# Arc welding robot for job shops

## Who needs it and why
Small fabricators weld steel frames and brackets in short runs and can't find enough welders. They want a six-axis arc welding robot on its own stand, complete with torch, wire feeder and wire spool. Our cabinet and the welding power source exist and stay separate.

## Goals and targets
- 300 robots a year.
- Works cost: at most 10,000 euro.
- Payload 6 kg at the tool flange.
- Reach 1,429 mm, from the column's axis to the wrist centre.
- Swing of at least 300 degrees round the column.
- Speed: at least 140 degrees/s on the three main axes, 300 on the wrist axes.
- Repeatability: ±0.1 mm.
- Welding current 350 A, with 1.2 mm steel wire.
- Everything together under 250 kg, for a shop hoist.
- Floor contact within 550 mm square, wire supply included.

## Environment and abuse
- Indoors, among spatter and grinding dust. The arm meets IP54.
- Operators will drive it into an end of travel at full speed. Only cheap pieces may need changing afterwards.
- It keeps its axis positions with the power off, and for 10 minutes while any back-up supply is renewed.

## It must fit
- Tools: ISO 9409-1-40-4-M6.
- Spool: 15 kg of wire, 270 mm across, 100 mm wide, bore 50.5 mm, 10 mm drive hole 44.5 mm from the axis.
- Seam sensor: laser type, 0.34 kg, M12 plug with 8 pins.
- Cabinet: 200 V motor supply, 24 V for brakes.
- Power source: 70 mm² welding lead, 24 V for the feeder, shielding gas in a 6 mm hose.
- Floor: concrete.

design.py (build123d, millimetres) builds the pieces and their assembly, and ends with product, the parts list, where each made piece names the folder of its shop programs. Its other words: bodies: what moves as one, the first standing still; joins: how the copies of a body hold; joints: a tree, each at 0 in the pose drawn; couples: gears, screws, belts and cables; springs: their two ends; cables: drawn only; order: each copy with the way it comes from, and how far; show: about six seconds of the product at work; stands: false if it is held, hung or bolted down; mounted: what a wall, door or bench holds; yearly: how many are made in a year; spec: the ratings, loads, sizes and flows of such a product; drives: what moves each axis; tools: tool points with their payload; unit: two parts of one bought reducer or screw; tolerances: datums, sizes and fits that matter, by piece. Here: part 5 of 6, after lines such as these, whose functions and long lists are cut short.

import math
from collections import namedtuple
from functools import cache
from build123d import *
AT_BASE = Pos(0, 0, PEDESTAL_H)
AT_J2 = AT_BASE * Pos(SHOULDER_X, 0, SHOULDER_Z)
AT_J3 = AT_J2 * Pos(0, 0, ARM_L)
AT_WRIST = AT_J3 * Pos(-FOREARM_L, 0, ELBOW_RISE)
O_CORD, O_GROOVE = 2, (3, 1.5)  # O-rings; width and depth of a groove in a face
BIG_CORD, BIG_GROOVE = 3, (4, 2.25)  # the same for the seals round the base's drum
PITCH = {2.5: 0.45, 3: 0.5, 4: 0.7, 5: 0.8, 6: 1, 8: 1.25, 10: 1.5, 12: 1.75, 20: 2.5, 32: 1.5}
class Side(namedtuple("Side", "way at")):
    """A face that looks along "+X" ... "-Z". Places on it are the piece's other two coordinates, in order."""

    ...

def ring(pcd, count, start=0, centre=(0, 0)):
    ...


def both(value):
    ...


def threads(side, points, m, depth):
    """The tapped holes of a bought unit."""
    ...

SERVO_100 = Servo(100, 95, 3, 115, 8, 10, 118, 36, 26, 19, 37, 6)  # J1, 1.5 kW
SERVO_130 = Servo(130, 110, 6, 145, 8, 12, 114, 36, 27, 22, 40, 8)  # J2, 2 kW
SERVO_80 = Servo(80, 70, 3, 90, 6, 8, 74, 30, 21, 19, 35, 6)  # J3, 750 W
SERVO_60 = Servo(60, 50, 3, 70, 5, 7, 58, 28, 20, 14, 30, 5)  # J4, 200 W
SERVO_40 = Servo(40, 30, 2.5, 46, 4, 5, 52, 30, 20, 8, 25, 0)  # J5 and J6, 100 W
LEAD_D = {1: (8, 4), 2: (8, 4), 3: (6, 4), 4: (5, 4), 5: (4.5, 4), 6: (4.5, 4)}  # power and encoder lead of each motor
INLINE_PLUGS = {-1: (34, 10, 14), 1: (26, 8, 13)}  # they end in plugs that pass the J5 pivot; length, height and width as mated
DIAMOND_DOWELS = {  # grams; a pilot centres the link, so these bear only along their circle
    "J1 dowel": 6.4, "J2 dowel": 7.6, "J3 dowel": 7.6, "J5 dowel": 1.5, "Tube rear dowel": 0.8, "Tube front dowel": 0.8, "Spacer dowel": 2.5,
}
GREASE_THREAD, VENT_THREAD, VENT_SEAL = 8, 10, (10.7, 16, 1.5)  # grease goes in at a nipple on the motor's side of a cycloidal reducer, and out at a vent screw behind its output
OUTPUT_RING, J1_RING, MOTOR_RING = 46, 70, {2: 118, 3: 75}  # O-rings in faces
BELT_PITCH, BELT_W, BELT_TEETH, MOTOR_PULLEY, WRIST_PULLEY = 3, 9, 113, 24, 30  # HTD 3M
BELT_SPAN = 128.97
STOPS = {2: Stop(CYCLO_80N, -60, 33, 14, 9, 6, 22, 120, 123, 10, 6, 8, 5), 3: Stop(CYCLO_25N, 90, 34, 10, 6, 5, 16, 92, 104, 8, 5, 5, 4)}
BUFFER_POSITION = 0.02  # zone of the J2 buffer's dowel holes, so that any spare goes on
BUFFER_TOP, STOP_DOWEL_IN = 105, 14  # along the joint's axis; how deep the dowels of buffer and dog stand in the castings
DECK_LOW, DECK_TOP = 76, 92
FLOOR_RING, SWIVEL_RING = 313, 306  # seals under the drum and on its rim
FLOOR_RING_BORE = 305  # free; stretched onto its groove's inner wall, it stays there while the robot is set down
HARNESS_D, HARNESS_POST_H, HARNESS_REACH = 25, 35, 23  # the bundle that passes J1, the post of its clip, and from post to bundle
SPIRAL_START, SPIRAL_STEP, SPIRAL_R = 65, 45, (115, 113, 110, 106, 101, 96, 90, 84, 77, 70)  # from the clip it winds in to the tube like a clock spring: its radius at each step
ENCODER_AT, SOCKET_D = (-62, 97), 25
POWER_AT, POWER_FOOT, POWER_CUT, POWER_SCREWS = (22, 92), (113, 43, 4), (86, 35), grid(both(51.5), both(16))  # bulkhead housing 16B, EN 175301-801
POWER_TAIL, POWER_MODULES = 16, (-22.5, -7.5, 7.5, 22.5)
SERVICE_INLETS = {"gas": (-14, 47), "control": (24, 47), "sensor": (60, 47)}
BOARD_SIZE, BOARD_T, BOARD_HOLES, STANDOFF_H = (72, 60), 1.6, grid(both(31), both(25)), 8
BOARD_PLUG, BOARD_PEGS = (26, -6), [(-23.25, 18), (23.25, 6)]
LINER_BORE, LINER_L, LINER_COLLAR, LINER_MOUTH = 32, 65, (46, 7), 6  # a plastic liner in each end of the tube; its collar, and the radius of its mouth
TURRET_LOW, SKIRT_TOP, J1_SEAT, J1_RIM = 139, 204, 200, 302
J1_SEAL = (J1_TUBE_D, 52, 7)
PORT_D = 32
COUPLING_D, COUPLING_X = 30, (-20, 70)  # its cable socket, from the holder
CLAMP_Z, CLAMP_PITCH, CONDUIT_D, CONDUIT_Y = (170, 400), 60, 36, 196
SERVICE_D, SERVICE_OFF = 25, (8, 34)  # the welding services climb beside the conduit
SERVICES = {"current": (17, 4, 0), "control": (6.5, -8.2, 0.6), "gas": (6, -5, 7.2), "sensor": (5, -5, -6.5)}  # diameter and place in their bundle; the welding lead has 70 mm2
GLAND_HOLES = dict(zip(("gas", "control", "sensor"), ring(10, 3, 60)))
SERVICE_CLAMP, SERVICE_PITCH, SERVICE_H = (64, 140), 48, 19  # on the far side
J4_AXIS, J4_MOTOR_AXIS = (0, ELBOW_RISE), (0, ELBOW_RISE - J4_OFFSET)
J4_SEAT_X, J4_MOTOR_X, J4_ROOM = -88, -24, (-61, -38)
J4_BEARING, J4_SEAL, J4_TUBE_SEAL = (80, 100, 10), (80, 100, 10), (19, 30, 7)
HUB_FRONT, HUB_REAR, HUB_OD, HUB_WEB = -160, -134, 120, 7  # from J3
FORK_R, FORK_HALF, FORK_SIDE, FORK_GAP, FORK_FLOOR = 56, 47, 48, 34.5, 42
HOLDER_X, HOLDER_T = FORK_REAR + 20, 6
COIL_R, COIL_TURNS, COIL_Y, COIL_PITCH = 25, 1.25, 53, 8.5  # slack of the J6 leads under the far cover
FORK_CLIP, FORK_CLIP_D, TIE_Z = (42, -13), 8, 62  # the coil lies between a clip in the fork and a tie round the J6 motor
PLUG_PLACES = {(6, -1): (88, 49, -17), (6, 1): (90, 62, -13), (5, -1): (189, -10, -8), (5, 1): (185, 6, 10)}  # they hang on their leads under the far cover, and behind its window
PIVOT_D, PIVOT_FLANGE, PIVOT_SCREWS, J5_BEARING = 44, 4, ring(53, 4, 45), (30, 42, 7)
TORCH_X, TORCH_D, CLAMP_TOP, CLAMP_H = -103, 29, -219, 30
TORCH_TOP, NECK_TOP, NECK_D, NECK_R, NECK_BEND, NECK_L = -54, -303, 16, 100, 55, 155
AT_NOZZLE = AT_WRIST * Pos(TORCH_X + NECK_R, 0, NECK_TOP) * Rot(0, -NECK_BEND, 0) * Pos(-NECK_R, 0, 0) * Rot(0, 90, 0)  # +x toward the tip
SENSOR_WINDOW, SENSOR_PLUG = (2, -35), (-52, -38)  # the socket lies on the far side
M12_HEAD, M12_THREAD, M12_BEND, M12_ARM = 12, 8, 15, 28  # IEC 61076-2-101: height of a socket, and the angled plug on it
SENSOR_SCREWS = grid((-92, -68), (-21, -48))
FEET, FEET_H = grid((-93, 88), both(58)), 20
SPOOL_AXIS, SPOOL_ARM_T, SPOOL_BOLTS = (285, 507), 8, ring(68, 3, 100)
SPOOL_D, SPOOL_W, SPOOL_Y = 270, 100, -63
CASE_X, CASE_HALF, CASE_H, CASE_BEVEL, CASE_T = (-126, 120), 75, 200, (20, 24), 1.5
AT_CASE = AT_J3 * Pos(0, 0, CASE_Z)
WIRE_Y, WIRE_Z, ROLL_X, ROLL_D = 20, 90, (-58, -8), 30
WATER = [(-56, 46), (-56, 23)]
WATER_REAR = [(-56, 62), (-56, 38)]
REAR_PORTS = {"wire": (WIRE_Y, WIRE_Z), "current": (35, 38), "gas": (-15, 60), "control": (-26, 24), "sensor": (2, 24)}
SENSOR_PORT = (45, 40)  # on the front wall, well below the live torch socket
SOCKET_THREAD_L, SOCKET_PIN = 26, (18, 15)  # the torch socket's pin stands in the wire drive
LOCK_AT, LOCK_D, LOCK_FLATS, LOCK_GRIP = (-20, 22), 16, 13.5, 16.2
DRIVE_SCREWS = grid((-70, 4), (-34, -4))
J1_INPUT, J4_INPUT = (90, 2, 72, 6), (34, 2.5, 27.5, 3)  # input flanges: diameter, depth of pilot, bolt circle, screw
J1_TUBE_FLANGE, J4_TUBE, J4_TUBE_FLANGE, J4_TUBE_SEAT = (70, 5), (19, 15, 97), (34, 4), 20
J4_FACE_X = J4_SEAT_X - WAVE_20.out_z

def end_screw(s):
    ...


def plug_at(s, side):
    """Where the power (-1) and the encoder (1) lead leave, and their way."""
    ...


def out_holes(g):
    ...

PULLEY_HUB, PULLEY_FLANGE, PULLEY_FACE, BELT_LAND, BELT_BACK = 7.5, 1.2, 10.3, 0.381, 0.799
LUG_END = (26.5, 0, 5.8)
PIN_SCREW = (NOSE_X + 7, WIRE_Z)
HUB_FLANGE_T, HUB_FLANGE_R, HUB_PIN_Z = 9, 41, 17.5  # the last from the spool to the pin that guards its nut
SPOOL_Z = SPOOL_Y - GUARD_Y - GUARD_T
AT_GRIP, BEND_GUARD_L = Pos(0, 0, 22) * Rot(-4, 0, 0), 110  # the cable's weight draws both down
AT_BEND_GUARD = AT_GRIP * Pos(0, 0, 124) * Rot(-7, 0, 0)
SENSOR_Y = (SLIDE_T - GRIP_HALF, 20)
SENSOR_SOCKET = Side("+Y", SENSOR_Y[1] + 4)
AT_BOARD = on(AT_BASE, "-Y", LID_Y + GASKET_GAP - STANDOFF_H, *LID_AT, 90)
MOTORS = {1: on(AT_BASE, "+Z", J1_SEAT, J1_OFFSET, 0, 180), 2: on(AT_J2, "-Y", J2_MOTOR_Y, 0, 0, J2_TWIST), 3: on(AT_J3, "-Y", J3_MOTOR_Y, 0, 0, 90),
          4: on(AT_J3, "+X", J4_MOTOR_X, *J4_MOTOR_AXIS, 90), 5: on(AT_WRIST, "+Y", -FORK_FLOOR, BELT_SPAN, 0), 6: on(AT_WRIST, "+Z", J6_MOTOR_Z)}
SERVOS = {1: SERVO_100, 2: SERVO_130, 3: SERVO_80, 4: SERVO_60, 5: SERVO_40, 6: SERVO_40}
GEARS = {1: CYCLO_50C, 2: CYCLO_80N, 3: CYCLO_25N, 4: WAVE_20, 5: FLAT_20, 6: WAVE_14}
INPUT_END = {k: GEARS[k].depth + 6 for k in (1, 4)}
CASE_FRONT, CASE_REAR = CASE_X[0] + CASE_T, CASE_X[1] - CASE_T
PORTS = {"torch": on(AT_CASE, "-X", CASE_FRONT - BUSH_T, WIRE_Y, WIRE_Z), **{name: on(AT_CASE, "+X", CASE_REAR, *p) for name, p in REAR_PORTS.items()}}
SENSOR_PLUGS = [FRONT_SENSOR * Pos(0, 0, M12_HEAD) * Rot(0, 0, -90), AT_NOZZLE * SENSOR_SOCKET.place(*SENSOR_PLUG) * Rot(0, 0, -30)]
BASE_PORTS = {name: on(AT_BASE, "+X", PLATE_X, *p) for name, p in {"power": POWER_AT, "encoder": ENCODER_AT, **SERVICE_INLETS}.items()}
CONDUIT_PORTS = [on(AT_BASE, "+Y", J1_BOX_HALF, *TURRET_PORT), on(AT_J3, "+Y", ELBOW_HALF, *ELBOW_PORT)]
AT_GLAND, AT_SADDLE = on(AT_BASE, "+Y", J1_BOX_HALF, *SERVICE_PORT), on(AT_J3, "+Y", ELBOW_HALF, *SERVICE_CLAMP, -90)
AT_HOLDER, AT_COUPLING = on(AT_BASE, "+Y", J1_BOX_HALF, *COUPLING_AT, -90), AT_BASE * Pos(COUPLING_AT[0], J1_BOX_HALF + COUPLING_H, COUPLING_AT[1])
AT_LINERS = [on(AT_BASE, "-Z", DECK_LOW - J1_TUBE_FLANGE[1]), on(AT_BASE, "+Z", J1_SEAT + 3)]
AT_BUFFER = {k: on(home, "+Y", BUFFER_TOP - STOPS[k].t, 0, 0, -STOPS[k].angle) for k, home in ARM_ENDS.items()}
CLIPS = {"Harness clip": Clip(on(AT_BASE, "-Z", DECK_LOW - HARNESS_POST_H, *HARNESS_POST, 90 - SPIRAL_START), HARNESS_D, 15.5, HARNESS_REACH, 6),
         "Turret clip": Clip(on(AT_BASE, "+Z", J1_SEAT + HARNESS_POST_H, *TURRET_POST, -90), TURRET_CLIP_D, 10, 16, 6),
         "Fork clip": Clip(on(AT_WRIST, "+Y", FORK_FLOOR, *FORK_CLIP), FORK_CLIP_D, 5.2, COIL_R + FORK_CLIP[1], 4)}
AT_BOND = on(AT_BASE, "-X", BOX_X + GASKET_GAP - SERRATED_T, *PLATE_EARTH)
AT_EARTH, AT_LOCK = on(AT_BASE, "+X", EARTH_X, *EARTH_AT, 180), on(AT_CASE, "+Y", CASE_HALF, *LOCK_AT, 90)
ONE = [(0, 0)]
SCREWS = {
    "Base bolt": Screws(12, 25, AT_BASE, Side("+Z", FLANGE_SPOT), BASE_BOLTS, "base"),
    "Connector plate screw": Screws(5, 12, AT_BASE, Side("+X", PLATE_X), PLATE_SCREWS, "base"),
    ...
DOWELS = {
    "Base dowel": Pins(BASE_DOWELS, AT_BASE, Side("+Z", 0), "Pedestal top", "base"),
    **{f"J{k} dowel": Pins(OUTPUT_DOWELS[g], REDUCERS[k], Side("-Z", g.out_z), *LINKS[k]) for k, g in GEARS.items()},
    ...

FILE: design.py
# ================================================================ the product
BLUE, DARK, BLACK = "#2460b4 paint", "#363b42 paint", "black paint"
IRON, A356, AL, S235, DC01 = "cast iron", "aluminium A356", "aluminium 6061-T6", "mild steel S235", "steel DC01"  # the links of A356 are heat-treated to T6
MADE = {
    "Pedestal top": (S235, DARK), "Pedestal leg": (S235, DARK), "Pedestal foot": (S235, DARK),
    "Base": (IRON, BLUE), "Connector plate": (S235, BLUE), "Connector gasket": ("rubber NBR", "black rubber"), "Battery board": ("FR4", "green plastic"),
    "J1 cable tube": ("steel C45", "blackened steel"), "J1 centre gear": ("case-hardening steel 16MnCr5", "steel"), "J1 pinion": ("case-hardening steel 16MnCr5", "steel"),
    "Turret": (IRON, BLUE), "J1 motor cover": (A356, BLUE), "J2 motor cover": (A356, BLUE), "J3 motor cover": (A356, BLUE),
    **{name: ("rubber NBR", "black rubber") for name in ("J1 cover gasket", "J2 cover gasket", "J3 cover gasket", "Lead holder")},
    "Lower arm": (A356, BLUE), "Shoulder cap": (AL, BLUE), "Elbow cap": (AL, BLUE),
    "Elbow housing": (A356, BLUE), "Elbow plate": (AL, BLUE), "Elbow gasket": ("rubber NBR", "black rubber"),
    "J4 gear": ("case-hardening steel 16MnCr5", "steel"), "J4 pinion": ("case-hardening steel 16MnCr5", "steel"), "J4 hub": ("steel C45", BLUE), "J4 cable tube": ("stainless steel 304", "stainless steel"),
    "Forearm tube": (A356, BLUE), "Wrist fork": (A356, BLUE), "Fork cover": (A356, BLUE), "Fork gasket": ("rubber NBR", "black rubber"),
    "J5 motor plate": (S235, "zinc steel"), "J5 pivot": ("steel C45", "blackened steel"), "Wrist body": (A356, BLUE), "Wrist nose": (AL, BLUE), "Tool flange": ("steel C45", "blackened steel"),
    "Torch spacer": (AL, "aluminium"), "Torch bracket": (AL, "aluminium"), "Torch clamp": (AL, "aluminium"),
    "Sensor grip": (AL, "aluminium"), "Sensor grip cap": (AL, "aluminium"), "Sensor link": (AL, "aluminium"), "Sensor slide": (AL, "aluminium"),
    "Platform": (S235, BLACK), "Feeder rail": (S235, BLACK), "Platform bush": (S235, BLACK), "Platform tongue": (S235, BLACK), "Spool shelf": (S235, BLACK), "Spool post": (S235, BLACK),
    "Spool arm": (S235, "#e0442e paint"), "Spool spacer": (AL, BLACK), "Spool guard": ("PETG", "clear"),
    "Feeder chassis": (DC01, "#2b2d33 paint"), "Feeder cover": (DC01, "#1c62a8 paint"), "Feeder door": (DC01, "#1c62a8 paint"),
    "Spool gusset": (S235, BLACK), "Battery lid": (S235, BLUE), "Battery gasket": ("rubber NBR", "black rubber"), "J1 liner": ("acetal (POM)", "white plastic"),
    "J1 stop pin": ("structural steel S355", "blackened steel"), **{f"J{k} stop buffer": ("aluminium 5052-H32", "aluminium") for k in STOPS},
    **{name: ("steel C45", "blackened steel") for name in ("J2 stop dog", "J3 stop dog", "J2 clamp ring", "J3 clamp ring", "J1 stop block")}, "Torch clamp cap": (AL, "aluminium"),
}


def bought(name, material, finish, grams, *tapped, **more):
    return {"bought": name, "material": material, "finish": finish, "grams": grams, **({"threads": [t for group in tapped for t in group]} if tapped else {}), **more}


def diamond(pin, grams):
    return bought(f"{'stepped' if pin.shank else 'straight'} diamond locating pin, head {pin.d} g6 x {pin.out}, shank {pin.shank or pin.d} p6 x {pin.length - pin.out}, hardened and ground", "tool steel", "bright steel", grams)


def screwed(d, pitch, low, high, male=True):
    return [{"male": male, "d": d, "pitch": pitch, "from": [0, 0, low], "to": [0, 0, high]}]


def servo_pieces(prefix, s, rating, grams):
    name = f"AC servo motor 200 V {rating}, {s.square} flange, with 24 V holding brake and 23-bit absolute encoder" + ", flying leads 500 long" * (s.square < 60)
    return {f"{prefix} stator": bought(name, "aluminium and copper", BLACK, round(0.58 * grams)),
            f"{prefix} rotor": bought(name, "steel", "bright steel", round(0.2 * grams), threads(Side("-Z", -s.shaft_l), ONE, end_screw(s), 2.5 * end_screw(s))),
            f"{prefix} brake": bought(name, "steel", "dark grey paint", round(0.18 * grams)), f"{prefix} encoder": bought(name, "PBT", "#a82820 plastic", round(0.04 * grams))}


def reducer_pieces(k, name, input_name, grams, *input_threads):
    """grams: of the case, the output and the input."""
    g = GEARS[k]
    return {f"J{k} reducer case": bought(name, "alloy steel", BLUE if k == 6 else "grey steel", grams[0]),
            f"J{k} reducer output": bought(name, "bearing steel", "bright steel", grams[1], threads(Side("+Z", g.out_z), out_holes(g), g.out_screw, g.out_depth)),
            f"J{k} {input_name}": bought(name, "alloy steel", "bright steel", grams[2], *input_threads)}


def input_threads(k, flange):
    return threads(Side("-Z", -INPUT_END[k]), ring(flange[2], 6), flange[3], 2 * flange[3])


TORCH, FEED = "robot MIG torch 350 A, air-cooled, 55 degree neck", "four-roll wire drive on an insulating plate, with sprung pressure arms, worm gearbox and motor 24 V 100 W"
LOCK, HUB, HINGE = "cam lock 16 x 16, cam 30", "spool hub 50 mm with drive pin and friction brake", "butt hinge 36 x 34, black"
BOUGHT = {
    **servo_pieces("J1", SERVO_100, "1.5 kW 4.77 N m 8.2 A", 5600), **servo_pieces("J2", SERVO_130, "2 kW 6.37 N m 11 A", 8400), **servo_pieces("J3", SERVO_80, "750 W 2.39 N m 4.1 A", 3000),
    **servo_pieces("J4", SERVO_60, "200 W 0.64 N m 1.5 A", 1300), **servo_pieces("Wrist", SERVO_40, "100 W 0.32 N m 1.1 A", 620),
    **reducer_pieces(1, "cycloidal reducer, hollow, size 50C, 32.54 to 1, 490 N m, with angular-contact main bearings", "reducer input", (4950, 8900, 750), input_threads(1, J1_INPUT)),
    **reducer_pieces(2, "cycloidal reducer, size 80N, 141 to 1, 784 N m, with angular-contact main bearings", "input gear", (3200, 5900, 200)),
    **reducer_pieces(3, "cycloidal reducer, size 25N, 126 to 1, 245 N m, with angular-contact main bearings", "input gear", (1450, 2180, 170)),
    **reducer_pieces(4, "strain wave reducer, hollow unit 20, 50 to 1, 25 N m, with crossed roller bearing", "wave generator", (640, 580, 110), input_threads(4, J4_INPUT)),
    **reducer_pieces(5, "strain wave reducer, flat unit 20, 80 to 1, 24 N m, with crossed roller bearing", "wave generator", (370, 205, 85)),
    **reducer_pieces(6, "strain wave reducer, high-torque cup unit 14, 50 to 1, 7 N m, with crossed roller bearing", "wave generator", (230, 250, 38)),
    **{f"J{k} O-ring": bought(f"O-ring {GEARS[k].body - 4} x 2 NBR", "rubber NBR", "black rubber", 2) for k in (1, 2, 3)},
    **{name: bought(f"O-ring {d - O_CORD} x {O_CORD} NBR", "rubber NBR", "black rubber", 1) for name, d in (("J1 output O-ring", J1_RING), ("Face O-ring", OUTPUT_RING), ("J2 motor O-ring", MOTOR_RING[2]), ("J3 motor O-ring", MOTOR_RING[3]))},
    "Floor O-ring": bought(f"O-ring {FLOOR_RING_BORE} x {BIG_CORD} NBR", "rubber NBR", "black rubber", 9), "Swivel seal": bought(f"axial lip seal {SWIVEL_RING} NBR, for a slewing ring", "rubber NBR", "black rubber", 15),
    "Bonded seal": bought("bonded seal M10, 10.7 x 16 x 1.5, nitrile", "steel", "zinc steel", 1), "Earth terminal": bought("cranked earth lug for an M6 stud and 4 mm2", "copper", "#d8c020 plastic", 2),
    "Serrated washer": bought("serrated lock washer 6.4, DIN 6798 A", "spring steel", "zinc steel", 0.3),
    "Harness post": bought("hexagon standoff M6 x 35, male and female", "steel", "zinc steel", 23, screwed(6, 1, 0, -8), screwed(6, 1, HARNESS_POST_H, HARNESS_POST_H - 12, False)),
    **{name: bought(f"P-clip {c.d} mm, band 12 wide, rubber-lined steel, M{c.screw}", "steel", "zinc steel", round(c.d / 2)) for name, c in CLIPS.items()},
    "Limiter": bought("compression limiter M8, 8.4 x 12 x 2.2", "steel", "zinc steel", 1), "Clinch nut": {"bought": "CLINCH M3"},
    "Lock barrel": bought(LOCK, "zinc die-cast", "chrome", 12, screwed(LOCK_D, 1, 0, -16)), "Lock plug": bought(LOCK, "zinc die-cast", "zinc steel", 10), "Lock cam": bought(LOCK, "steel", "zinc steel", 6),
    "Lock nut": bought("lock nut M16 x 1, 19 across flats", "steel", "zinc steel", 2, screwed(LOCK_D, 1, 0, 2.5, False)),
    "Insulating bush": bought("insulating bush of a central torch socket", "PA6-GF30", "black plastic", 3), "Insulating washer": bought("insulating washer of a central torch socket", "PA6-GF30", "black plastic", 2),
    **{name: bought("radial lip seal %d-%d-%d NBR" % size, "rubber NBR", "black rubber", size[1] // 3) for name, size in (("J1 seal", J1_SEAL), ("J4 seal", J4_SEAL), ("J4 tube seal", J4_TUBE_SEAL))},
    **{f"{joint} bearing {part} ring": bought("thin section bearing %d x %d x %d, radial, sealed" % size, "bearing steel", "bright steel", grams) for joint, size, grams in (("J4", J4_BEARING, 75), ("J5", J5_BEARING, 13)) for part in ("inner", "outer")},
    **{name: bought(f"timing pulley HTD 3M, {n} teeth, 9 mm belt, bore 8", "aluminium 6061", "aluminium", n - 6, *(threads(Side(way, 8), [(0, PULLEY_HUB / 2)], 4, 4) for way in ("+X", "+Y"))) for name, n in (("Motor pulley", MOTOR_PULLEY), ("Wrist pulley", WRIST_PULLEY))},
    "J5 belt": bought("timing belt round-tooth 3 mm, 9 wide, endless, 339 long, 113 teeth", "rubber", "black rubber", 7, flexible=True),
    "Anchor stud": bought("floor anchor M12, the part above the floor", "steel", "zinc steel", 34, screwed(12, 1.75, 0, 38)),  # its nut draws against 100 mm of anchor in the concrete
    "Anchor washer": {"bought": "ISO7089 M12"}, "Anchor nut": {"bought": "ISO4032 M12"},
    "Power socket": bought("heavy-duty panel socket 16B, modular, keyed, IP65, 500 V: 9 contacts 40 A, 24 contacts 10 A, and earth", "aluminium and polycarbonate", "#8d9092 paint", 330),
    "Encoder socket": bought("panel socket, keyed, IP65, 26 poles, 50 V 3 A, M25", "zinc", "#8d9092 paint", 150, screwed(SOCKET_D, 1.5, 0, -12)),
    "Socket nut": bought("lock nut M25 x 1.5", "brass", "nickel", 12, screwed(SOCKET_D, 1.5, 0, 5, False)),
    "Standoff": bought("hexagon standoff M3 x 8, male and female", "brass", "brass", 2, screwed(3, 0.5, 0, -4), screwed(3, 0.5, STANDOFF_H, STANDOFF_H - 6, False)),
    "Diamond pin": bought("stepped diamond locating pin, head 10 g6 x 7, shank 8 s6 x 13, hardened", "tool steel", "bright steel", 8),
    "Motor tie": bought("cable tie 3.6 x 200, nylon, 180 N", "PA66", "white plastic", 1, flexible=True),
    "Power plug": bought("inline plug and socket, keyed, with a latch, 6 poles, 250 V 7 A", "PA66", "white plastic", 5), "Encoder plug": bought("inline plug and socket, keyed, with a latch, 8 poles, 50 V 3 A", "PA66", "black plastic", 3),
    "Current coupling": bought("welding cable socket 50-70 mm2, 400 A, in a rubber sleeve", "brass and rubber", "black rubber", 170), "Coupling holder": bought("screw-on cable clip 30 mm", "PA6", "black plastic", 24),
    "Sensor plug": bought("moulded cable plug M12 A, 8 pins, angled, screened, 30 V 2 A", "brass and TPU", "black plastic", 14, screwed(12, 1, 0, -M12_THREAD)),
    "Spool pin": bought("keeper pin 6 x 50 with a sprung ball and a pull ring, stainless", "stainless steel 304", "stainless steel", 16),
    "Grease nipple": bought("cone lubricator M8, straight", "steel", "zinc steel", 5, screwed(GREASE_THREAD, PITCH[GREASE_THREAD], 0, -6)),
    "Conduit clamp": bought("conduit holder NW 29 with a stacked holder NW 22", "PA6", "black plastic", 42), "Service clamp": bought("conduit holder NW 22", "PA6", "black plastic", 18),
    "Service gland": bought("cable gland M32 with an insert for three leads, IP65", "PA6", "black plastic", 30, screwed(PORT_D, 1.5, 0, -8)),
    "Conduit fitting": bought("conduit fitting NW 29, M32, with strain relief", "PA6", "black plastic", 45, screwed(PORT_D, 1.5, 0, -8)),
    "Dowel": {"bought": "ISO2338 6x14"}, **{name: {"bought": f"ISO2338 {p.size.d}x{p.size.length}"} for name, p in DOWELS.items()},
    **{name: diamond(DOWELS[name].size, grams) for name, grams in DIAMOND_DOWELS.items()},
    **{f"J{k} buffer dowel": bought(f"hardened pull dowel {s.dowel} m6 x {s.t + STOP_DOWEL_IN}, ISO 8735", "tool steel", "bright steel", grams) for (k, s), grams in zip(STOPS.items(), (15, 8))},
    "Torch body": bought(TORCH, "copper and PA6", "black plastic", 520), "Torch neck": bought(TORCH, "copper", "black rubber", 130), "Torch sleeve": bought(TORCH, "phenolic laminate", "#e4dcb0 plastic", 70),
    "Gas diffuser": bought(TORCH, "brass", "brass", 60), "Contact tip": bought(TORCH, "copper", "copper", 14), "Gas nozzle": bought(TORCH, "copper", "nickel", 70),
    "Torch plug": bought("central torch connector with bend guard", "brass and PA6", "black plastic", 380, screwed(12, 1, 0, -10)),
    "Seam sensor": bought("laser seam sensor 24 V 5 W", "aluminium", "#b8283c paint", 340, [*threads(Side("-Y", SENSOR_Y[0]), SENSOR_SCREWS, 4, 8), {**threads(SENSOR_SOCKET, [SENSOR_PLUG], 12, M12_THREAD + 1)[0], "pitch": 1}]),
    "Spool spindle": bought(HUB, "steel", "black plastic", 700, threads(Side("-Z", 0), [(a, -b) for a, b in SPOOL_BOLTS], 8, HUB_FLANGE_T)),
    "Spool sleeve": bought(HUB, "PA6", "black plastic", 180, screwed(50, 3, SPOOL_Z + SPOOL_W - 4, SPOOL_Z + SPOOL_W + HUB_PIN_Z + 7)),
    "Spool nut": bought("spool nut 50 mm", "PA6", "black plastic", 32, screwed(50, 3, 0, 12, False)),
    "Spool": bought("wire spool D270 with 15 kg of 1.2 mm steel wire", "PS", "#2c3a36 plastic", 750), "Wire coil": bought("wire spool D270 with 15 kg of 1.2 mm steel wire", "steel", "copper", 15000),
    "Insulator": bought("insulating foot 24 x 20, M8", "phenolic laminate", "black plastic", 28, screwed(8, 1.25, 0, -18), screwed(8, 1.25, FEET_H, FEET_H - 12, False)), "Insulator nut": {"bought": "ISO4032 M8"},
    "Fixed hinge leaf": bought(HINGE, "zinc", BLACK, 11), "Door hinge leaf": bought(HINGE, "zinc", BLACK, 8),
    "Wire drive": bought(FEED, "PA6-GF30 and steel", "dark grey plastic", 2600, threads(Side("-Z", CASE_T), DRIVE_SCREWS, 6, 12), threads(Side("+Y", WIRE_Y + 16), [PIN_SCREW], 6, 7)),
    "Pressure arm": bought(FEED, "aluminium", "aluminium", 55), "Pressure spring": bought(FEED, "spring steel", "bright steel", 5), "Feed pinion": bought(FEED, "steel", "bright steel", 55), "Feed roll": bought(FEED, "tool steel", "bright steel", 105),
    "Torch socket": bought("central torch socket 400 A", "brass", "brass", 220, screwed(26, 1.5, 0, -26), screwed(12, 1, 16, 4, False)), "Torch socket nut": bought("lock nut M26 x 1.5", "brass", "brass", 16, screwed(26, 1.5, 0, 6, False)),
    "Wire inlet": bought("wire inlet guide M12, insulating, with a steel liner", "PA6-GF30", "black plastic", 9, screwed(12, 1, 0, -12)),
    "Current socket": bought("welding current socket 400 A, in an insulating body", "brass and PA6", "black plastic", 90, screwed(20, 1.5, 0, -20)), "Current socket nut": bought("lock nut M20 x 1.5", "PA6", "black plastic", 2, screwed(20, 1.5, 0, 5, False)),
    "Control socket": bought("panel socket, keyed, 10 poles, 60 V 10 A, M16", "zinc", "nickel", 25, screwed(16, 1, 0, -12)), "Control socket nut": bought("lock nut M16 x 1", "brass", "nickel", 5, screwed(16, 1, 0, 4, False)),
    "Sensor socket": bought("panel socket, keyed, screened, 8 poles, 30 V 2 A, M12", "brass", "nickel", 15, screwed(12, 1, 0, -12), screwed(12, 1, M12_HEAD, M12_HEAD - M12_THREAD - 1, False)), "Gas inlet": bought("bulkhead hose union M12 for 6 mm", "brass", "brass", 35, screwed(12, 1, 0, -12)),
    "Gas valve": bought("gas solenoid valve 2/2, 24 V 6 W", "brass", "brass", 150, screwed(12, 1, 0, 20)),
    "Blue coupling": bought("quick coupling NW 5, blue, M12", "brass", "#2858c0 plastic", 45, screwed(12, 1, 0, -12)), "Red coupling": bought("quick coupling NW 5, red, M12", "brass", "#d02828 plastic", 45, screwed(12, 1, 0, -12)),
    "Panel nut": bought("panel nut M12 x 1", "brass", "nickel", 4, screwed(12, 1, 0, 4, False)),
    **{name: {"bought": f"{s.standard} M{s.d}x{s.length}", "finish": BLUE if name.startswith(("Tube", "J6 case")) or "cover screw" in name else "zinc steel" if s.standard == "ISO4017" else "black steel"} for name, s in SCREWS.items()},
}


def copies(*names):
    """ "Turret" is Turret-1, "Standoff*4" all four, and a screw's or dowel's name all of its kind."""
    out = []
    for name in names:
        name, _, count = name.partition("*")
        count = len(SCREWS[name].points) if name in SCREWS else len(DOWELS[name].size.points) if name in DOWELS else int(count or 1)
        out += [name] if name.rpartition("-")[2].isdigit() else [f"{name}-{k + 1}" for k in range(count)]
    return out


def motor(k):
    prefix, n = (f"J{k}", 1) if k < 5 else ("Wrist", k - 4)
    return [f"{prefix} {part}-{n}" for part in ("stator", "brake", "encoder", "rotor")]


def reducer(k):
    return copies(f"J{k} reducer case", f"J{k} reducer output", f"J{k} " + {1: "reducer input", 2: "input gear", 3: "input gear"}.get(k, "wave generator"))


CLINCHED = {sheet: copies("Clinch nut*12")[4 * k:4 * k + 4] for k, sheet in enumerate(("chassis", "cover", "door"))}
BODIES = {
    "base": ["Base"],
    "turret": ["Turret", "J1 reducer case", "J1 O-ring", "J1 seal", "J1 motor cover", "J2 reducer case", "J2 O-ring", "J2 motor cover", "Conduit fitting-1",
               "J1 cover gasket", "J2 cover gasket", "J2 motor O-ring", "Grease nipple*2", "J1 stop pin", "J2 stop buffer", "Service gland", "Coupling holder", "Current coupling", "Harness post-2", "Turret clip", *motor(1)[:3], *motor(2)[:3]],
    "J1 input": ["J1 reducer input", "J1 centre gear"], "J1 rotor": ["J1 rotor", "J1 pinion"], "J2 rotor": ["J2 rotor", "J2 input gear"],
    "lower arm": ["Lower arm", "J2 reducer output", "J3 reducer output", "Shoulder cap", "Elbow cap", "Conduit clamp*2", "Face O-ring-2", "Face O-ring-3", "Bonded seal-2", "Bonded seal-3",
                  "J2 clamp ring", "J3 clamp ring", "J2 stop dog", "J3 stop dog"],
    "elbow": ["Elbow housing", "J3 reducer case", "J3 O-ring", "J3 motor cover", "Elbow gasket", "Elbow plate", "J4 reducer case", "J4 bearing outer ring", "J4 seal", "J4 tube seal", "Conduit fitting-2", *motor(3)[:3], *motor(4)[:3],
              "Platform", "Feeder rail*2", "Platform tongue", "Spool shelf", "Spool post", "Spool arm", "Spool spacer", "Spool guard", "Spool spindle", "Insulator*4", "Insulator nut*4", "Feeder chassis", "Feeder cover",
              "Fixed hinge leaf*2", "Wire drive", "Torch socket", "Torch plug", "Torch socket nut", "Wire inlet", "Current socket", "Current socket nut", "Control socket", "Control socket nut", "Gas valve",
              "Blue coupling*2", "Red coupling*2", "Panel nut*8", "Sensor socket*2", "Pressure spring*2", "J3 cover gasket", "J3 motor O-ring", "Grease nipple-3", "J3 stop buffer", "Service clamp", "Sensor plug-1",
              "Platform bush*4", "Spool gusset", "Limiter*3", "Insulating bush", "Insulating washer", *CLINCHED["chassis"], *CLINCHED["cover"]],
    "J3 rotor": ["J3 rotor", "J3 input gear"], "J4 input": ["J4 wave generator", "J4 gear"], "J4 rotor": ["J4 rotor", "J4 pinion"],
    "forearm": ["Forearm tube", "Lead holder", "Fork clip", "Power plug*2", "Encoder plug*2", "J4 hub", "J4 reducer output", "J4 bearing inner ring", "J4 cable tube", "Wrist fork", "Fork gasket*2", "Fork cover*2", "J5 reducer case", "J5 motor plate", "J5 belt", "J5 pivot", "J5 bearing inner ring", *motor(5)[:3]],
    "J5 input": ["J5 wave generator", "Wrist pulley"], "J5 rotor": ["Wrist rotor-1", "Motor pulley"],
    "wrist": ["Wrist body", "Motor tie", "J5 reducer output", "J5 bearing outer ring", "Wrist nose", "J6 reducer case", *motor(6)[:3]], "J6 rotor": ["Wrist rotor-2", "J6 wave generator"],
    "flange": ["Tool flange", "J6 reducer output", "Torch spacer", "Dowel", "Torch bracket", "Torch clamp", "Torch clamp cap", "Torch body", "Torch neck", "Torch sleeve", "Gas diffuser", "Contact tip", "Gas nozzle",
               "Sensor grip", "Sensor grip cap", "Sensor link", "Sensor slide", "Seam sensor", "Sensor plug-2"],
    "spool": ["Spool sleeve", "Spool", "Wire coil", "Spool nut", "Spool pin"], "door": ["Feeder door", "Door hinge leaf*2", "Lock barrel", "Lock nut", *CLINCHED["door"]], "lock": ["Lock plug", "Lock cam"],
    "feed pinion": ["Feed pinion"], **{f"roll {k}": [f"Feed roll-{k}"] for k in (1, 2, 3, 4)}, **{f"pressure arm {k}": [f"Pressure arm-{k}"] for k in (1, 2)},
}


def where(home, *point):
    return [round(v, 3) for v in (home * Pos(*point)).position]


def dowelled(side, points):
    return {"features": [{"at": where(side.below(STOP_DOWEL_IN / 2).place(*p), 0, 0, 0), "size": "H7", "position": BUFFER_POSITION} for p in points]}


def heading(home, *way):
    return [round(b - a, 4) for a, b in zip(home.position, (home * Pos(*way)).position)]


def hinge(name, base, moves, home, axis, limits=None, **more):
    return {"name": name, "type": "hinge", "on": base, "moves": moves, "at": where(home), "axis": list(axis), **({"range": list(limits)} if limits else {}), **more}


X, Y, Z = (1, 0, 0), (0, 1, 0), (0, 0, 1)
WAYS = {"+X": X, "-X": (-1, 0, 0), "+Y": Y, "-Y": (0, -1, 0), "+Z": Z, "-Z": (0, 0, -1)}


def put(names, way=None, travel=0):
    names = [names] if isinstance(names, str) else names
    return {"put": names if names[0][0] == "@" else copies(*names), **({"from": list(WAYS.get(way, way)), "travel": travel} if way else {})}


def fasten(*names):
    return [put(n, tuple(heading(SCREWS[n].home, *SCREWS[n].side.normal)), SCREWS[n].length + 2) for n in names]


def press(*names):
    return [put(n, tuple(heading(DOWELS[n].home, *DOWELS[n].side.normal)), DOWELS[n].size.length + 2) for n in names]


def buffer_in(k):
    """It slides in through the barrel's skirt; its dowels are driven before it is screwed down."""
    return [put(f"J{k} stop buffer", tuple(heading(AT_BUFFER[k], *X)), 45), *press(f"J{k} buffer dowel"), *fasten(f"J{k} buffer screw")]


def slip_in(name):
    """Screws between two flanges come in from the side."""
    s = SCREWS[name]
    return [{"put": [copy], "path": [heading(s.home, *(s.side.normal * (s.length + 2))), heading(s.home, 0.6 * a, 0.6 * b, 0)]} for copy, (a, b) in zip(copies(name), s.points)]


def group(name, *steps):
    return {"group": name, "steps": [s for step in steps for s in (step if isinstance(step, list) else [step])]}


NOZZLE_Z = tuple(heading(AT_NOZZLE, *Z))
# The reducers' screws are of class 12.9. Every screw gets medium thread locker; the J1 and J4 motor flanges and the J4 hub's face get liquid gasket
ORDER = group("robot",
    group("pedestal", put("Pedestal top"), put("Pedestal leg*4", "-Z", 20), put("Pedestal foot*4", "-Z", 20), press("Base dowel"), put("Diamond pin", "+Z", 22)),
    put("@pedestal"), put("Anchor stud*4", "+Z", 45), put("Anchor washer*4", "+Z", 30), put("Anchor nut*4", "+Z", 30),
    group("J1 reducer", put(reducer(1)), put("J1 O-ring", "+Z", 25), put("J1 centre gear", "+Z", 20), fasten("J1 gear screw")),
    group("turret", put("Turret"), put("@J1 reducer", "-Z", 50), fasten("J1 case screw"), put("J1 stop pin", "-Z", 40), put("J1 seal", "+Z", 120), put("Grease nipple-1", "+Y", 30), put("Grease nipple-2", "+Z", 30),
          put("Harness post-2", "+Z", 120), put("Turret clip", "+Z", 80), fasten("Turret clip screw")),
    group("connector plate", put("Connector plate"), put(["Power socket", "Encoder socket", "Gas inlet", "Control socket-2", "Sensor socket-3"], "+X", 25), fasten("Power socket screw"),
          put(["Socket nut", "Control socket nut-2", "Panel nut-9", "Panel nut-10"], "-X", 22), put("Serrated washer", "-X", 20), put("Earth terminal-2", "-X", 20), fasten("Plate earth screw")),
    group("battery lid", put("Battery lid"), put("Standoff*4", "-Y", 10), put("Battery board", "-Y", 20), fasten("Board screw")),
    group("swivel", put("Base"), press("J1 dowel"), put("J1 stop block", "+Z", 50), fasten("Stop block screw"), put(["J1 output O-ring", "Swivel seal"], "+Z", 50), put("@turret", "+Z", 60), fasten("J1 output screw"),
          put("Face O-ring-1", "-Z", 85), put("J1 cable tube", "-Z", 210), fasten("J1 tube screw"), put("J1 liner-1", "-Z", 140), put("J1 liner-2", "+Z", 170),
          put("Harness post", "-Z", 90), put("Harness clip", "-Z", 45), fasten("Harness clip screw"), put("Earth terminal", "+X", 90), fasten("Earth screw"),
          put("Connector gasket", "+X", 20), put("@connector plate", "+X", 40), fasten("Connector plate screw"), put("Battery gasket", "+Y", 20), put("@battery lid", "+Y", 40), fasten("Battery lid screw"),
          put("Bonded seal-1", "+Y", 10), fasten("J1 vent screw"), put("Floor O-ring", "-Z", 10)),
    put("@swivel", "+Z", 30), fasten("Base bolt"),
    group("J1 motor", put(motor(1)), put("J1 pinion", "-Z", 40), fasten("J1 set screw")), put("@J1 motor", "+Z", 160), fasten("J1 motor screw"),
    group("J2 reducer", put(reducer(2)), put("J2 O-ring", "-Y", 45)), put("@J2 reducer", "+Y", 90), fasten("J2 case screw"),
    put("J2 motor O-ring", "-Y", 95), put(motor(2), "-Y", 140), fasten("J2 motor screw", "J2 input screw"),
    group("lower arm", put("Lower arm"), put("J2 stop dog", "-Y", 20), fasten("J2 dog screw"), put("J3 stop dog", "-Y", 20), fasten("J3 dog screw"),  # the jig sets each dog, which is then reamed with the arm
          press("J2 dog dowel", "J3 dog dowel", "J2 dowel", "J3 dowel"), put(["Face O-ring-2", "Face O-ring-3"], "-Y", 15)),
    put("@lower arm", "+Y", 20), put("J2 clamp ring", "+Y", 55), fasten("J2 output screw"), buffer_in(2),
    group("J3 reducer", put(reducer(3)), put("J3 O-ring", "-Y", 35)),

    group("J4 reducer", put(reducer(4)), put("J4 gear", "+X", 15), fasten("J4 gear screw")),
    group("J4 motor", put(motor(4)), put("J4 pinion", "-X", 30), fasten("J4 set screw")),
    group("J4 hub", put("J4 hub"), put("J4 cable tube", "-X", 150), press("J4 dowel")),
    group("elbow", put("Elbow housing"), put("@J3 reducer", "+Y", 85), fasten("J3 case screw"), buffer_in(3), put("Grease nipple-3", "+X", 30),
          put("J3 motor O-ring", "-Y", 120), put(motor(3), "-Y", 155), fasten("J3 motor screw", "J3 input screw"),
          put("@J4 reducer", "-X", 95), fasten("J4 case screw"), put(["J4 bearing outer ring", "J4 bearing inner ring"], "-X", 25), put("J4 seal", "-X", 15), put("J4 tube seal", "+X", 130),
          put("@J4 hub", "-X", 120), fasten("J4 output screw"), put("@J4 motor", "+X", 160), fasten("J4 motor screw")),
    put("@elbow", "-Y", 20), put("J3 clamp ring", "+Y", 55), fasten("J3 output screw"), put(["Bonded seal-2", "Bonded seal-3"], "+Y", 55), fasten("J2 vent screw", "J3 vent screw"),
    group("J5 motor", put(motor(5)), put("J5 motor plate", "-Y", 30), fasten("J5 motor screw"), put("Motor pulley", "-Y", 20), fasten("Motor pulley screw", "Motor pulley lock screw")),
    group("J5 reducer", put(reducer(5)), put("Wrist pulley", "-Y", 20), fasten("Wrist pulley screw", "Wrist pulley lock screw")),
    group("tool flange", put("Tool flange"), press("J6 dowel")), group("wrist body", put("Wrist body"), press("J5 dowel")), group("forearm tube", put("Forearm tube"), press("Tube rear dowel", "Tube front dowel")),
    group("J6 drive", put("Wrist nose"), put(motor(6), "+Z", 30), fasten("J6 motor screw"), {"put": ["Motor tie-1"], "in_place": "tied"}, put(reducer(6), "-Z", 35), fasten("J6 case screw", "J6 input screw"), put("@tool flange", "-Z", 10), fasten("Flange screw")),
    group("wrist", put("Wrist fork"), put("@wrist body", "-X", 120), put("@J5 reducer", "-Y", 30), fasten("J5 case screw", "J5 output screw"), put("@J6 drive", "-Z", 125), fasten("Nose screw"),
          put(["J5 bearing outer ring", "J5 bearing inner ring"], "+Y", 35), put("J5 pivot", "+Y", 35),  # both go on over the J6 motor's flying leads
          fasten("J5 pivot screw"), put("Fork clip", "+Y", 20), fasten("Fork clip screw"),
          {"put": ["@J5 motor"], "path": [[-3.5, 0, 0], [0, -120, 0]]}, {"put": ["J5 belt-1"], "in_place": "wound"}, fasten("J5 plate screw"),
          put(["Power plug-1", "Encoder plug-1"], "+X", 60), put(["Power plug-2", "Encoder plug-2"], "+Y", 20)),
    put("@forearm tube", "-X", 15), slip_in("Tube rear screw"), put("Lead holder", "-X", 35), put("@wrist", "-X", 15), slip_in("Tube front screw"),
    put(["Conduit fitting*2", "Service gland"], "+Y", 12), put(["Conduit clamp*2", "Service clamp"], "+Y", 15), fasten("Conduit clamp screw", "Service clamp screw"), put(["Shoulder cap", "Elbow cap"], "+Y", 10), fasten("Cap screw"),
    put("Coupling holder", "+Y", 15), fasten("Coupling holder screw"), put("Current coupling", "+X", 35),
    put("J1 cover gasket", "+Z", 190), put("J2 cover gasket", "-Y", 100), put("J3 cover gasket", "-Y", 30),
    put("J1 motor cover", "+Z", 190), fasten("J1 cover screw"), put("J2 motor cover", "-Y", 100), fasten("J2 cover screw"), put("J3 motor cover", "-Y", 30), fasten("J3 cover screw"),
    put("Elbow gasket", "+X", 10), put("Elbow plate", "+X", 10), fasten("Elbow plate screw"),
    put("Fork gasket-1", "-Y", 30), put("Fork cover-1", "-Y", 30), fasten("Near cover screw"), put("Fork gasket-2", "+Y", 30), put("Fork cover-2", "+Y", 30), fasten("Far cover screw"),
    group("torch holder", put("Torch bracket"), press("Torch key"), put("Torch clamp", "-X", 15), fasten("Clamp screw")),
    group("torch spacer", put("Torch spacer"), put("Dowel", "-Z", 15), press("Spacer dowel")), put("@torch spacer", "-Z", 15), put("@torch holder", "-Z", 15), fasten("Bracket screw"),
    put(["Torch body", "Torch neck", "Torch sleeve", "Gas diffuser", "Contact tip", "Gas nozzle"], "-X", 40), put("Torch clamp cap", "-X", 20), fasten("Pinch screw"),
    group("sensor", put("Sensor slide"), put("Seam sensor", "+Y", 10), fasten("Sensor screw"), put("Sensor link", "-Y", 10), fasten("Slide screw"), put("Sensor grip", "+Y", 10), fasten("Link screw")),
    put("@sensor", tuple(-v for v in NOZZLE_Z), 25), put("Sensor grip cap", NOZZLE_Z, 20), fasten("Grip screw"), put("Sensor plug-2", "+Y", 15),
    group("platform", put("Platform"), put("Platform bush*4", "+Z", 30), put("Platform tongue", "+X", 50), put("Feeder rail*2", "+Z", 10)), put("@platform", "+Z", 20), fasten("Platform screw"),
    group("spool stand", put("Spool shelf"), put("Spool post", "+Z", 10), put("Spool gusset", "+Y", 10)), put("@spool stand", "+X", 70), fasten("Shelf screw"),
    group("door", put("Feeder door"), put(CLINCHED["door"], "-Z", 5), put(["Lock barrel", "Lock plug"], "+Y", 25), put("Lock nut", "-Y", 22), put("Lock cam", "-Y", 8)),
    group("lid", put("Feeder cover"), put(CLINCHED["cover"], "-Z", 5), put("@door", "+Y", 10), put(["Fixed hinge leaf-1", "Door hinge leaf-1"], "+Z", 10), put(["Fixed hinge leaf-2", "Door hinge leaf-2"], "+Z", 10), fasten("Hinge screw", "Door screw")),
    group("feeder", put("Feeder chassis"), put(CLINCHED["chassis"], "+Y", 5), put("Insulator*4", "-Z", 10), fasten("Insulator screw"), put("Insulating bush", "-X", 8),
          put(["Torch socket", "Sensor socket-1", "Blue coupling-1", "Red coupling-1"], "-X", 45), put("Insulating washer", "+X", 45), put(["Torch socket nut", "Panel nut-1", "Panel nut-2", "Panel nut-7"], "+X", 45),
          put(["Wire inlet", "Current socket", "Control socket", "Sensor socket-2", "Blue coupling-2", "Red coupling-2"], "+X", 25),
          {"put": copies("Current socket nut", "Control socket nut", "Panel nut-3", "Panel nut-4", "Panel nut-5", "Panel nut-6"), "path": [[-22, 0, 0], [0, 0, 205]]}, put("Gas valve", "-X", 25), put("Panel nut-8", "+X", 25),
          {"put": copies("Wire drive", "Feed pinion", "Feed roll*4", "Pressure arm*2", "Pressure spring*2"), "path": [[SOCKET_PIN[1], 0, 0], [0, 0, 205]]}, fasten("Wire drive screw", "Socket pin screw"),
          put("@lid", "+Z", 205), fasten("Case screw")),
    put("@feeder", "+Z", 25), {"put": copies("Insulator nut-1", "Insulator nut-3"), "path": [[0, 0, -16], [0, -30, 0]]}, {"put": copies("Insulator nut-2", "Insulator nut-4"), "path": [[0, 0, -16], [0, 30, 0]]},
    put(["Torch plug", "Sensor plug-1"], "-X", 15),
    group("spool arm", put("Spool arm"), put("Spool spacer", "+Y", 10), put("Spool guard", "+Y", 10), put("Limiter*3", "+Y", 130), put(["Spool spindle", "Spool sleeve"], "+Y", 130), fasten("Spool hub bolt")),
    put("@spool arm", "+Z", 60), fasten("Spool arm screw"), put(["Spool", "Wire coil"], "+Y", 130), put("Spool nut", "+Y", 30), put("Spool pin", "+X", 60),
)["steps"]

# Supplies of the arm, all from the cabinet, which holds the six servo drivers, the brake relays and the stop circuit:
#   power socket: six three-phase motor feeds, 200 V; 25 A (J1), 33 A (J2) and 12 A (J3) at peak on its 40 A contacts, 4.5 A (J4) and 3.3 A (J5, J6) on its 10 A contacts,
#                 and for each brake a 24 V, 1 A pair from its own relay in the same lead; the stop button drops the drivers' contactor and all brakes.
#                 The motors' earths, the base's stud and the connector plate's stud go to the socket's earth terminal
#   encoder socket: for each encoder 5 V, 0.2 A, a serial pair to its driver, and 3.6 V from the battery board while the cabinet is off
# Welding services, which run to the like sockets of the feeder:
#   from the welding power source: 350 A, by its own lead, which lies in a loop on the floor, to the coupling on the turret, and on in 70 mm2 in the open air (355 A without a pause);
#                 through the connector plate 24 V, 6 A for the feed motor and 24 V, 0.3 A for the gas valve to the control socket, and shielding gas
#   from the cabinet: 24 V, 0.2 A and a data link for the seam sensor, in a screened lead of its own
# Breakers and fuses of these rails are in the cabinet and the power source. The welding current returns from the work by its own lead.
# Each motor has a power and an encoder lead. They wind in to J1 and rise through it, climb the lower arm in a conduit and pass J4 and the J5 pivot.
# A metre of harness lies free between the clips on the two sides of J1, so that it twists by 165 degrees a metre at most, and by less as its spiral opens and closes.
def via(body, home, point, way):
    return body, Vector(where(home, *point)), Vector(heading(home, *way)).normalized()


def cable(d, finish, *stops):
    return {"d": d, "finish": finish, "through": [[body, [round(v, 2) for v in point], [round(v, 3) for v in way]] for body, point, way in stops]}


def strand(stops, a, b, side=Y):
    """One lead of a harness, a and b off its centre line; at the first stop a lies along side."""
    out, side, last = [], Vector(side), stops[0][2]
    for body, point, way in stops:
        side, last = side - (last + way) * (side.dot(way) / (1 + last.dot(way))), way
        out.append((body, point + side * a + way.cross(side) * b, way))
    return out


def in_clip(name, way, a=0, b=0, along=0):
    c = CLIPS[name]
    return via(SCREWS[f"{name} screw"].body, c.home, (along, c.reach + a, c.high + b), way)


BACK, LEFT, DOWN = WAYS["-X"], WAYS["-Y"], WAYS["-Z"]
SPIRAL_Z = DECK_LOW - HARNESS_POST_H - CLIPS["Harness clip"].high
SPIRAL = [via("base", AT_BASE * Rot(0, 0, SPIRAL_START + SPIRAL_STEP * n), (r, 0, SPIRAL_Z - 4.5 * min(n, 2)), (-0.014 * n, 1, -0.05 * (n == 1))) for n, r in enumerate(SPIRAL_R)]
THROUGH_J1 = [*SPIRAL, via("base", AT_BASE, (-70, 11, 15), (0.1, -1, 0)), via("base", AT_BASE, (-51, -16, 16), (1, -0.5, 0.1)), via("base", AT_BASE, (-18, -17, 28), (1, 0.5, 0.7)),
              *(via(body, liner, (0, 0, LINER_COLLAR[1] - LINER_MOUTH), way) for body, liner, way in zip(("base", "turret"), AT_LINERS, (DOWN, Z)))]
CONDUIT = [via("turret", CONDUIT_PORTS[0], (0, 0, 22), Z), via("turret", AT_BASE, (-92, 218, 219), (-1, 0.12, 0.05)), via("lower arm", AT_J2, (-34, 212, -72), (-0.1, -0.05, 1)),
           *(via("lower arm", AT_J2, (0, CONDUIT_Y, z), Z) for z in CLAMP_Z), via("lower arm", AT_J3, (-66, 206, 8), (0, 0.04, 1)), via("elbow", CONDUIT_PORTS[1], (0, 0, 22), DOWN)]
TO_ELBOW = [THROUGH_J1[-1], via("turret", CONDUIT_PORTS[0], (0, 0, -12), Z), *CONDUIT, via("elbow", CONDUIT_PORTS[1], (0, 0, -8), DOWN)]
TO_WRIST = [*TO_ELBOW, via("elbow", AT_J3, (J4_MOTOR_X + 9, *J4_AXIS), BACK), via("forearm", AT_J3, (J4_FACE_X - HUB_WEB - J4_TUBE_FLANGE[1], *J4_AXIS), BACK), via("forearm", AT_WRIST, (HOLDER_X, 0, 0), BACK)]
HARNESS = {1: THROUGH_J1[-1:], 2: THROUGH_J1[-1:], 3: TO_ELBOW, 4: TO_ELBOW, 5: TO_WRIST, 6: TO_WRIST}
TO_FEEDER = [*(via("turret", AT_GLAND, (0, 0, z), Z) for z in (-8, 22)), via("turret", AT_BASE, (0, 190, 250), (-0.3, 1, -0.4)), via("turret", AT_BASE, (-84, 248, 212), (-1, 0.15, 0)),
             via("lower arm", AT_J2, (-22, 243, -78), (-0.1, -0.05, 1)), *(via("lower arm", AT_J2, (SERVICE_OFF[0], CONDUIT_Y + SERVICE_OFF[1], z), Z) for z in CLAMP_Z),
             via("lower arm", AT_J3, (2, 266, -54), (0.2, -0.4, 1)), via("elbow", AT_J3, (-8, 138, 112), (0.1, -1, 0.5)), *(via("elbow", AT_SADDLE, (0, y, SERVICE_H), Y) for y in both(10)),
             via("elbow", AT_J3, (185, 88, 251), (0.7, -0.4, 1))]
TORCH_CABLE = [via("elbow", PORTS["torch"] * Pos(0, 0, 16) * AT_BEND_GUARD, (0, 0, BEND_GUARD_L), Z), via("elbow", AT_WRIST, (37, 12, 174), (-1, -0.04, -0.24)),
               via("wrist", AT_WRIST, (-120, 0, 60), (-0.05, 0, -1)), via("flange", AT_WRIST, (TORCH_X, 0, TORCH_TOP), DOWN)]
IN_J1 = {  # places in the bundle that passes J1: power and encoder lead of each motor, and the services
    1: ((-6.3, -5.2), (-10.4, -0.7)), 2: ((-7.1, 4.5), (-3.2, 9.2)), 3: ((7.8, -5.2), (10.4, 0.7)), 4: ((8.6, 4.9), (6.4, -0.3)), 5: ((4.2, -9.2), (0, -10.2)), 6: ((3.7, 3.1), (2.8, -4.5)),
    "gas": (4.2, 8.4), "control": (-0.7, -0.4), "sensor": (-0.6, 5.5),
}
STRANDS = {  # their places in the turret's clip or in the conduit
    1: ((3.8, 0), (0, 5.2)), 2: ((-3.8, 0), (0, -5.2)), 3: ((0, -8), (7.5, 0)), 4: ((0, 7.6), (-7.5, 0)), 5: ((2.1, 2.1), (2.1, -2.1)), 6: ((-2.1, 2.1), (-2.1, -2.1)),
}
MOTOR_BODY = {1: "turret", 2: "turret", 3: "elbow", 4: "elbow", 5: "forearm", 6: "wrist"}
LEAD_FINISH = {-1: "#e07820 rubber", 1: "#2c7a48 rubber"}
THROUGH_J5 = {  # places and ways of the J6 motor's power (-1) and encoder lead (1) in the pivot
    -1: [((-7, 61, 17), (1, -0.5, 0.1)), ((5, 36.5, 1.5), (-0.2, -1, -0.4)), ((9.5, 22, -1.5), (0.9, -1, -0.2)), ((20, 11, 3.5), (0.5, -1, 0.9))],
    1: [((-5, 67, 18), (1, -0.3, 0)), ((6.5, 36.5, -3), (-0.4, -1, -0.4)), ((9, 21, -6), (0.9, -1, -0.1)), ((22.5, 6.5, 1), (0.3, -1, 0.7))],
}


def through_j1(a, b):
    """One lead from the base's clip round the spiral and up the tube, where a lies along y."""
    back = lambda stops: [(body, point, -way) for body, point, way in stops[::-1]]
    return back(strand(back(THROUGH_J1), a, -b))


def inline_plug(k, side, end):
    """The harness enters a wrist motor's plug at the rear (1); the flying lead leaves it at the front (-1)."""
    x, y, z = PLUG_PLACES[k, side]
    return via("forearm", AT_WRIST, (x + end * INLINE_PLUGS[side][0] / 2, y, z), BACK)


def j6_coil(side):
    """From the fork's clip a J6 lead winds round the J5 axis, enters the pivot and turns along the motor; J5 opens and closes the coil like a clock spring."""
    y = COIL_Y + COIL_PITCH / 4 * (1 + side)
    turns = [via("forearm", AT_WRIST * Rot(0, 90 * n, 0), (0, y + COIL_PITCH * n / 4, -COIL_R), (-1, COIL_PITCH / math.tau / COIL_R, 0)) for n in range(round(4 * COIL_TURNS) + 1)]
    pivot = [via("wrist" if n else "forearm", AT_WRIST, point, way) for n, (point, way) in enumerate(THROUGH_J5[side])]
    return [*turns, *pivot, via("wrist", MOTORS[6], (*plug_at(SERVO_40, side)[0][:2], TIE_Z + 2), Z)]


def motor_end(k, side):
    plug, way = plug_at(SERVOS[k], side)
    return via(MOTOR_BODY[k], MOTORS[k], plug, tuple(-v for v in way))


def last_stretch(k, side):
    """From where a lead leaves the harness to its motor's plug."""
    body, plug = MOTOR_BODY[k], plug_at(SERVOS[k], side)[0]
    clipped = [*strand([via(body, AT_BASE, (0, 0, J1_SEAT + 18), Z)], *IN_J1[k][side > 0]), in_clip("Turret clip", X, *STRANDS[k][side > 0])]
    return [*{1: [*clipped, via(body, AT_BASE, (8 - 4 * side, -57, 270), (0.2, 0, 1)), via(body, AT_BASE, (16 - 4 * side, -31, 296), (0.1, 1, 0))],
              2: [*clipped, via(body, AT_BASE, (-14, -56, 251 - 4 * side), (-1, -0.7, 0.9)), via(body, AT_BASE, (-76, -26, 276 - 4 * side), (-1, 0.6, 0)), via(body, AT_J2, (59 + 5 * side, -17, -92), (-0.7, -0.2, 1)), via(body, MOTORS[2], (plug[0] + 2, plug[1] + 6, 84), Z)],
              3: [via(body, AT_J3, (60 + 3 * side, 31, 150), (0.55, -0.1, -1)), via(body, AT_J3, (72 + 3.5 * side, 29.4, 100), DOWN), via(body, AT_J3, (69 + 3 * side, 15, 74), (-0.5, -1, -1)), via(body, AT_J3, (40, -8 + 4 * side, 52), (-1, -0.7, -0.2)), via(body, MOTORS[3], (*plug[:2], 66), Z)],
              4: [via(body, AT_J3, (-2, 21 + 5 * side, 152 + 4 * side), (-0.1, -1, -0.8))],
              5: [],
              6: [via("forearm", AT_WRIST, (174 + 3 * side, 26, -21), (-0.7, 1, -0.3)), via("forearm", AT_WRIST, (BELT_SPAN + 4, FORK_SIDE, 2.3 * side - 25), BACK)]}[k],
            inline_plug(k, side, 1) if (k, side) in PLUG_PLACES else motor_end(k, side)]


def motor_lead(k, side):
    d, (a, b) = LEAD_D[k][side > 0], STRANDS[k][side > 0]
    if side < 0:
        pin = via("base", BASE_PORTS["power"], (POWER_MODULES[min(k, 4) - 1], 10 * (k - 5) * (k > 3), -POWER_TAIL), DOWN)
    else:
        pin = via("base", BASE_PORTS["encoder"], (*ring(15, 6)[k - 1], -12), DOWN)
    under_deck = via("base", AT_BASE, (164, 0.75 * (ENCODER_AT if side > 0 else POWER_AT)[0] + (7 - 2 * side) * (k - 3.5), 59), (-1, 0.2 * side, -0.35))
    onward = strand(HARNESS[k], a, b)[1:]
    return cable(d, LEAD_FINISH[side], pin, under_deck, *through_j1(*IN_J1[k][side > 0]), *onward, *last_stretch(k, side))


def flying_lead(k, side):
    coil = [in_clip("Fork clip", BACK, 0, 2 * side, 5), *j6_coil(side)] if k == 6 else []
    return cable(LEAD_D[k][side > 0], LEAD_FINISH[side], inline_plug(k, side, -1), *coil, motor_end(k, side))


def service_lead(name):
    """From the connector plate through J1, or from the coupling on the turret, and beside the conduit to the feeder's rear wall."""
    (d, a, b), (y, z) = SERVICES[name], REAR_PORTS[name]
    climb, port = strand(TO_FEEDER, a, b, X)[2:], via("elbow", PORTS[name], (0, 0, 20 - CASE_T if name == "gas" else 12), DOWN)
    if name == "current":
        return cable(d, "black rubber", via("turret", AT_COUPLING, (COUPLING_X[0], 0, 0), BACK), *climb, via("elbow", AT_CASE, (181, y + 17, z - 20), (-0.9, -0.8, 1)), port)
    inlet = [via("base", BASE_PORTS[name], (0, 0, -12), DOWN), via("base", AT_BASE, (150, 0.4 * SERVICE_INLETS[name][0] + 20, 42), (-1, 0.3, -0.15))]
    return cable(d, "black rubber", *inlet, *through_j1(*IN_J1[name]), *strand(TO_FEEDER[:2], *GLAND_HOLES[name], X), *climb, via("elbow", AT_CASE, (182, y + 45, z - 10), (-0.3, -1, 0.4)), port)


def in_feeder(d, finish, *stops):
    return cable(d, finish, *(via("elbow", AT_CASE, point, way) for point, way in stops))


SOCKET_TAIL = CASE_FRONT + 17
CABLES = [
    *(motor_lead(k, side) for k in SERVOS for side in both(1)),
    *(flying_lead(k, side) for k, side in PLUG_PLACES),
    *(service_lead(name) for name in SERVICES),
    cable(3, "red rubber", via("base", AT_BOARD, (*BOARD_PLUG, BOARD_T + 7), Z), *(via("base", AT_BASE, (x, y, 108), LEFT) for x, y in ((176, 42), (210, 2), (186, -38))),
          via("base", BASE_PORTS["encoder"], (0, 0, -12), Z)),  # encoder back-up, with slack to take the lid off
    cable(4, "#98b020 rubber", via("base", BASE_PORTS["power"], (-36, 6, -POWER_TAIL), DOWN), via("base", AT_BASE, (184, -48, 93), (-1, -0.1, 0)), via("base", AT_EARTH, LUG_END, BACK)),  # protective earth of the base
    cable(4, "#98b020 rubber", via("base", BASE_PORTS["power"], (-36, -2, -POWER_TAIL), DOWN), via("base", AT_BASE, (217, -16, 75), (0.1, -0.2, -1)), via("base", AT_BOND, LUG_END, BACK)),  # and of the connector plate
    cable(CONDUIT_D, "black plastic", *CONDUIT),
    cable(HARNESS_D + 1, "grey plastic", *THROUGH_J1[1:]),  # braided sleeve, in which the harness slides on the pedestal and in the liners
    cable(22, "black rubber", *TORCH_CABLE),
    cable(SERVICES["sensor"][0], "black rubber", via("elbow", SENSOR_PLUGS[0], (M12_ARM, 0, M12_BEND), X), via("elbow", AT_CASE, (-182, 47, 90), BACK), *strand(TORCH_CABLE[:1], 23, 0), *strand(TORCH_CABLE, 13.5, 0)[1:-1],
          *(via("flange", AT_WRIST, (TORCH_X + x, y, z), DOWN) for x, y, z in ((8, 15, TORCH_TOP), (14, 29, CLAMP_TOP), (14, 29, CLAMP_TOP - CLAMP_H))),
          via("flange", AT_WRIST, (TORCH_X + 33, 28, NECK_TOP - 18), (1, 0, -0.8)), via("flange", SENSOR_PLUGS[1], (M12_ARM, 0, M12_BEND), BACK)),  # seam sensor, tied behind the torch cable and the torch
    cable(1.2, "copper", via("elbow", AT_J3, (SPOOL_AXIS[0] - 18, WIRE_Y, SPOOL_AXIS[1] - 117.5), (-1, 0, 0.12)), via("elbow", PORTS["wire"], (0, 0, 18), DOWN), via("elbow", PORTS["torch"], (0, 0, -SOCKET_THREAD_L), Z)),  # welding wire
    in_feeder(9, "#d8d8d4 rubber", ((CASE_FRONT - 36, *WATER[0]), BACK), ((-245, -56, 60), (-1, 0, 0.1)), ((-284, -56, 25), DOWN), ((-245, -56, -9), (1, 0, 0.15)), ((CASE_FRONT - 36, *WATER[1]), X)),  # bridges the unused water ports
    *(in_feeder(8, finish, ((CASE_REAR - 12, *rear), BACK), ((CASE_FRONT + 12, *front), BACK)) for finish, rear, front in zip(("blue rubber", "red rubber"), WATER_REAR, WATER)),
    in_feeder(SERVICES["current"][0], "black rubber", ((CASE_REAR - 20, *REAR_PORTS["current"]), BACK), ((-42, 30, 12), BACK), ((SOCKET_TAIL, WIRE_Y, WIRE_Z - 13), Z)),  # welding current
    in_feeder(6, "black rubber", ((CASE_REAR - CASE_T - 34, *REAR_PORTS["gas"]), BACK), ((20, 48, 72), (-1, 0.3, 0.5)), ((-80, 46, 132), (-1, -0.25, 0.1)), ((SOCKET_TAIL, WIRE_Y, WIRE_Z + 13), DOWN)),  # shielding gas
    in_feeder(4, "grey rubber", ((CASE_REAR - 12, -29, 24), BACK), ((56, -34, 78), Z)),  # feed motor
    in_feeder(3, "grey rubber", ((CASE_REAR - 12, -23, 24), BACK), ((73, -18, 62), Z), ((87, -15, 82), X)),  # gas valve
    in_feeder(5, "black rubber", ((CASE_REAR - 12, *REAR_PORTS["sensor"]), BACK), ((40, 30, 12), (-1, 0.6, 0)), ((-40, 52, 24), (-1, 0, 0.3)), ((CASE_FRONT + 12, *SENSOR_PORT), BACK)),  # seam sensor
]

product = {
    "name": "Six-axis arc welding robot, 6 kg, 1,429 mm",
    "yearly": 300,
    "pieces": {**{name: {"folder": name.lower().replace(" ", "_"), "material": material, "finish": finish} for name, (material, finish) in MADE.items()}, **BOUGHT},
    "bodies": {body: copies(*names, *(n for n, s in (SCREWS | DOWELS).items() if s.body == body)) for body, names in BODIES.items()},
    "joins": [
        *([f"Pedestal leg-{k}", other, "weld"] for k in (1, 2, 3, 4) for other in ("Pedestal top-1", f"Pedestal foot-{k}")),  # MAG fillets
        *([piece, "Platform-1", "weld"] for piece in copies("Feeder rail*2", "Platform bush*4", "Platform tongue")),
        ["Spool post-1", "Spool shelf-1", "weld"], ["Spool gusset-1", "Spool shelf-1", "weld"], ["Spool gusset-1", "Spool post-1", "weld"],
        ["J1 seal-1", "Turret-1", "press"], ["J4 seal-1", "Elbow housing-1", "press"], ["J4 tube seal-1", "Elbow housing-1", "press"], ["J4 bearing outer ring-1", "Elbow housing-1", "press"],
        ["J5 bearing outer ring-1", "Wrist body-1", "press"], ["Lead holder-1", "Forearm tube-1", "press"], ["Dowel-1", "Torch spacer-1", "press"], ["Torch clamp cap-1", "Torch body-1", "clamp"],
        ["Diamond pin-1", "Pedestal top-1", "press"], ["J1 stop pin-1", "Turret-1", "press"], *([liner, "J1 cable tube-1", "press"] for liner in copies("J1 liner*2")),
        ["Motor tie-1", "Wrist brake-2", "tie"], ["Current coupling-1", "Coupling holder-1", "clamp"], ["Spool pin-1", "Spool sleeve-1", "snap"],
        ["J4 bearing inner ring-1", "J4 hub-1", "glue"], ["J5 bearing inner ring-1", "J5 pivot-1", "glue"],  # slip fits with retaining compound of medium strength
        ["J4 cable tube-1", "J4 hub-1", "press"], ["Swivel seal-1", "Base-1", "press"],
        *([pin, f"{p.piece}-1", "press"] for name, p in DOWELS.items() for pin in copies(name)),
        *([nut, f"Feeder {sheet}-1", "press"] for sheet, nuts in CLINCHED.items() for nut in nuts),
    ],
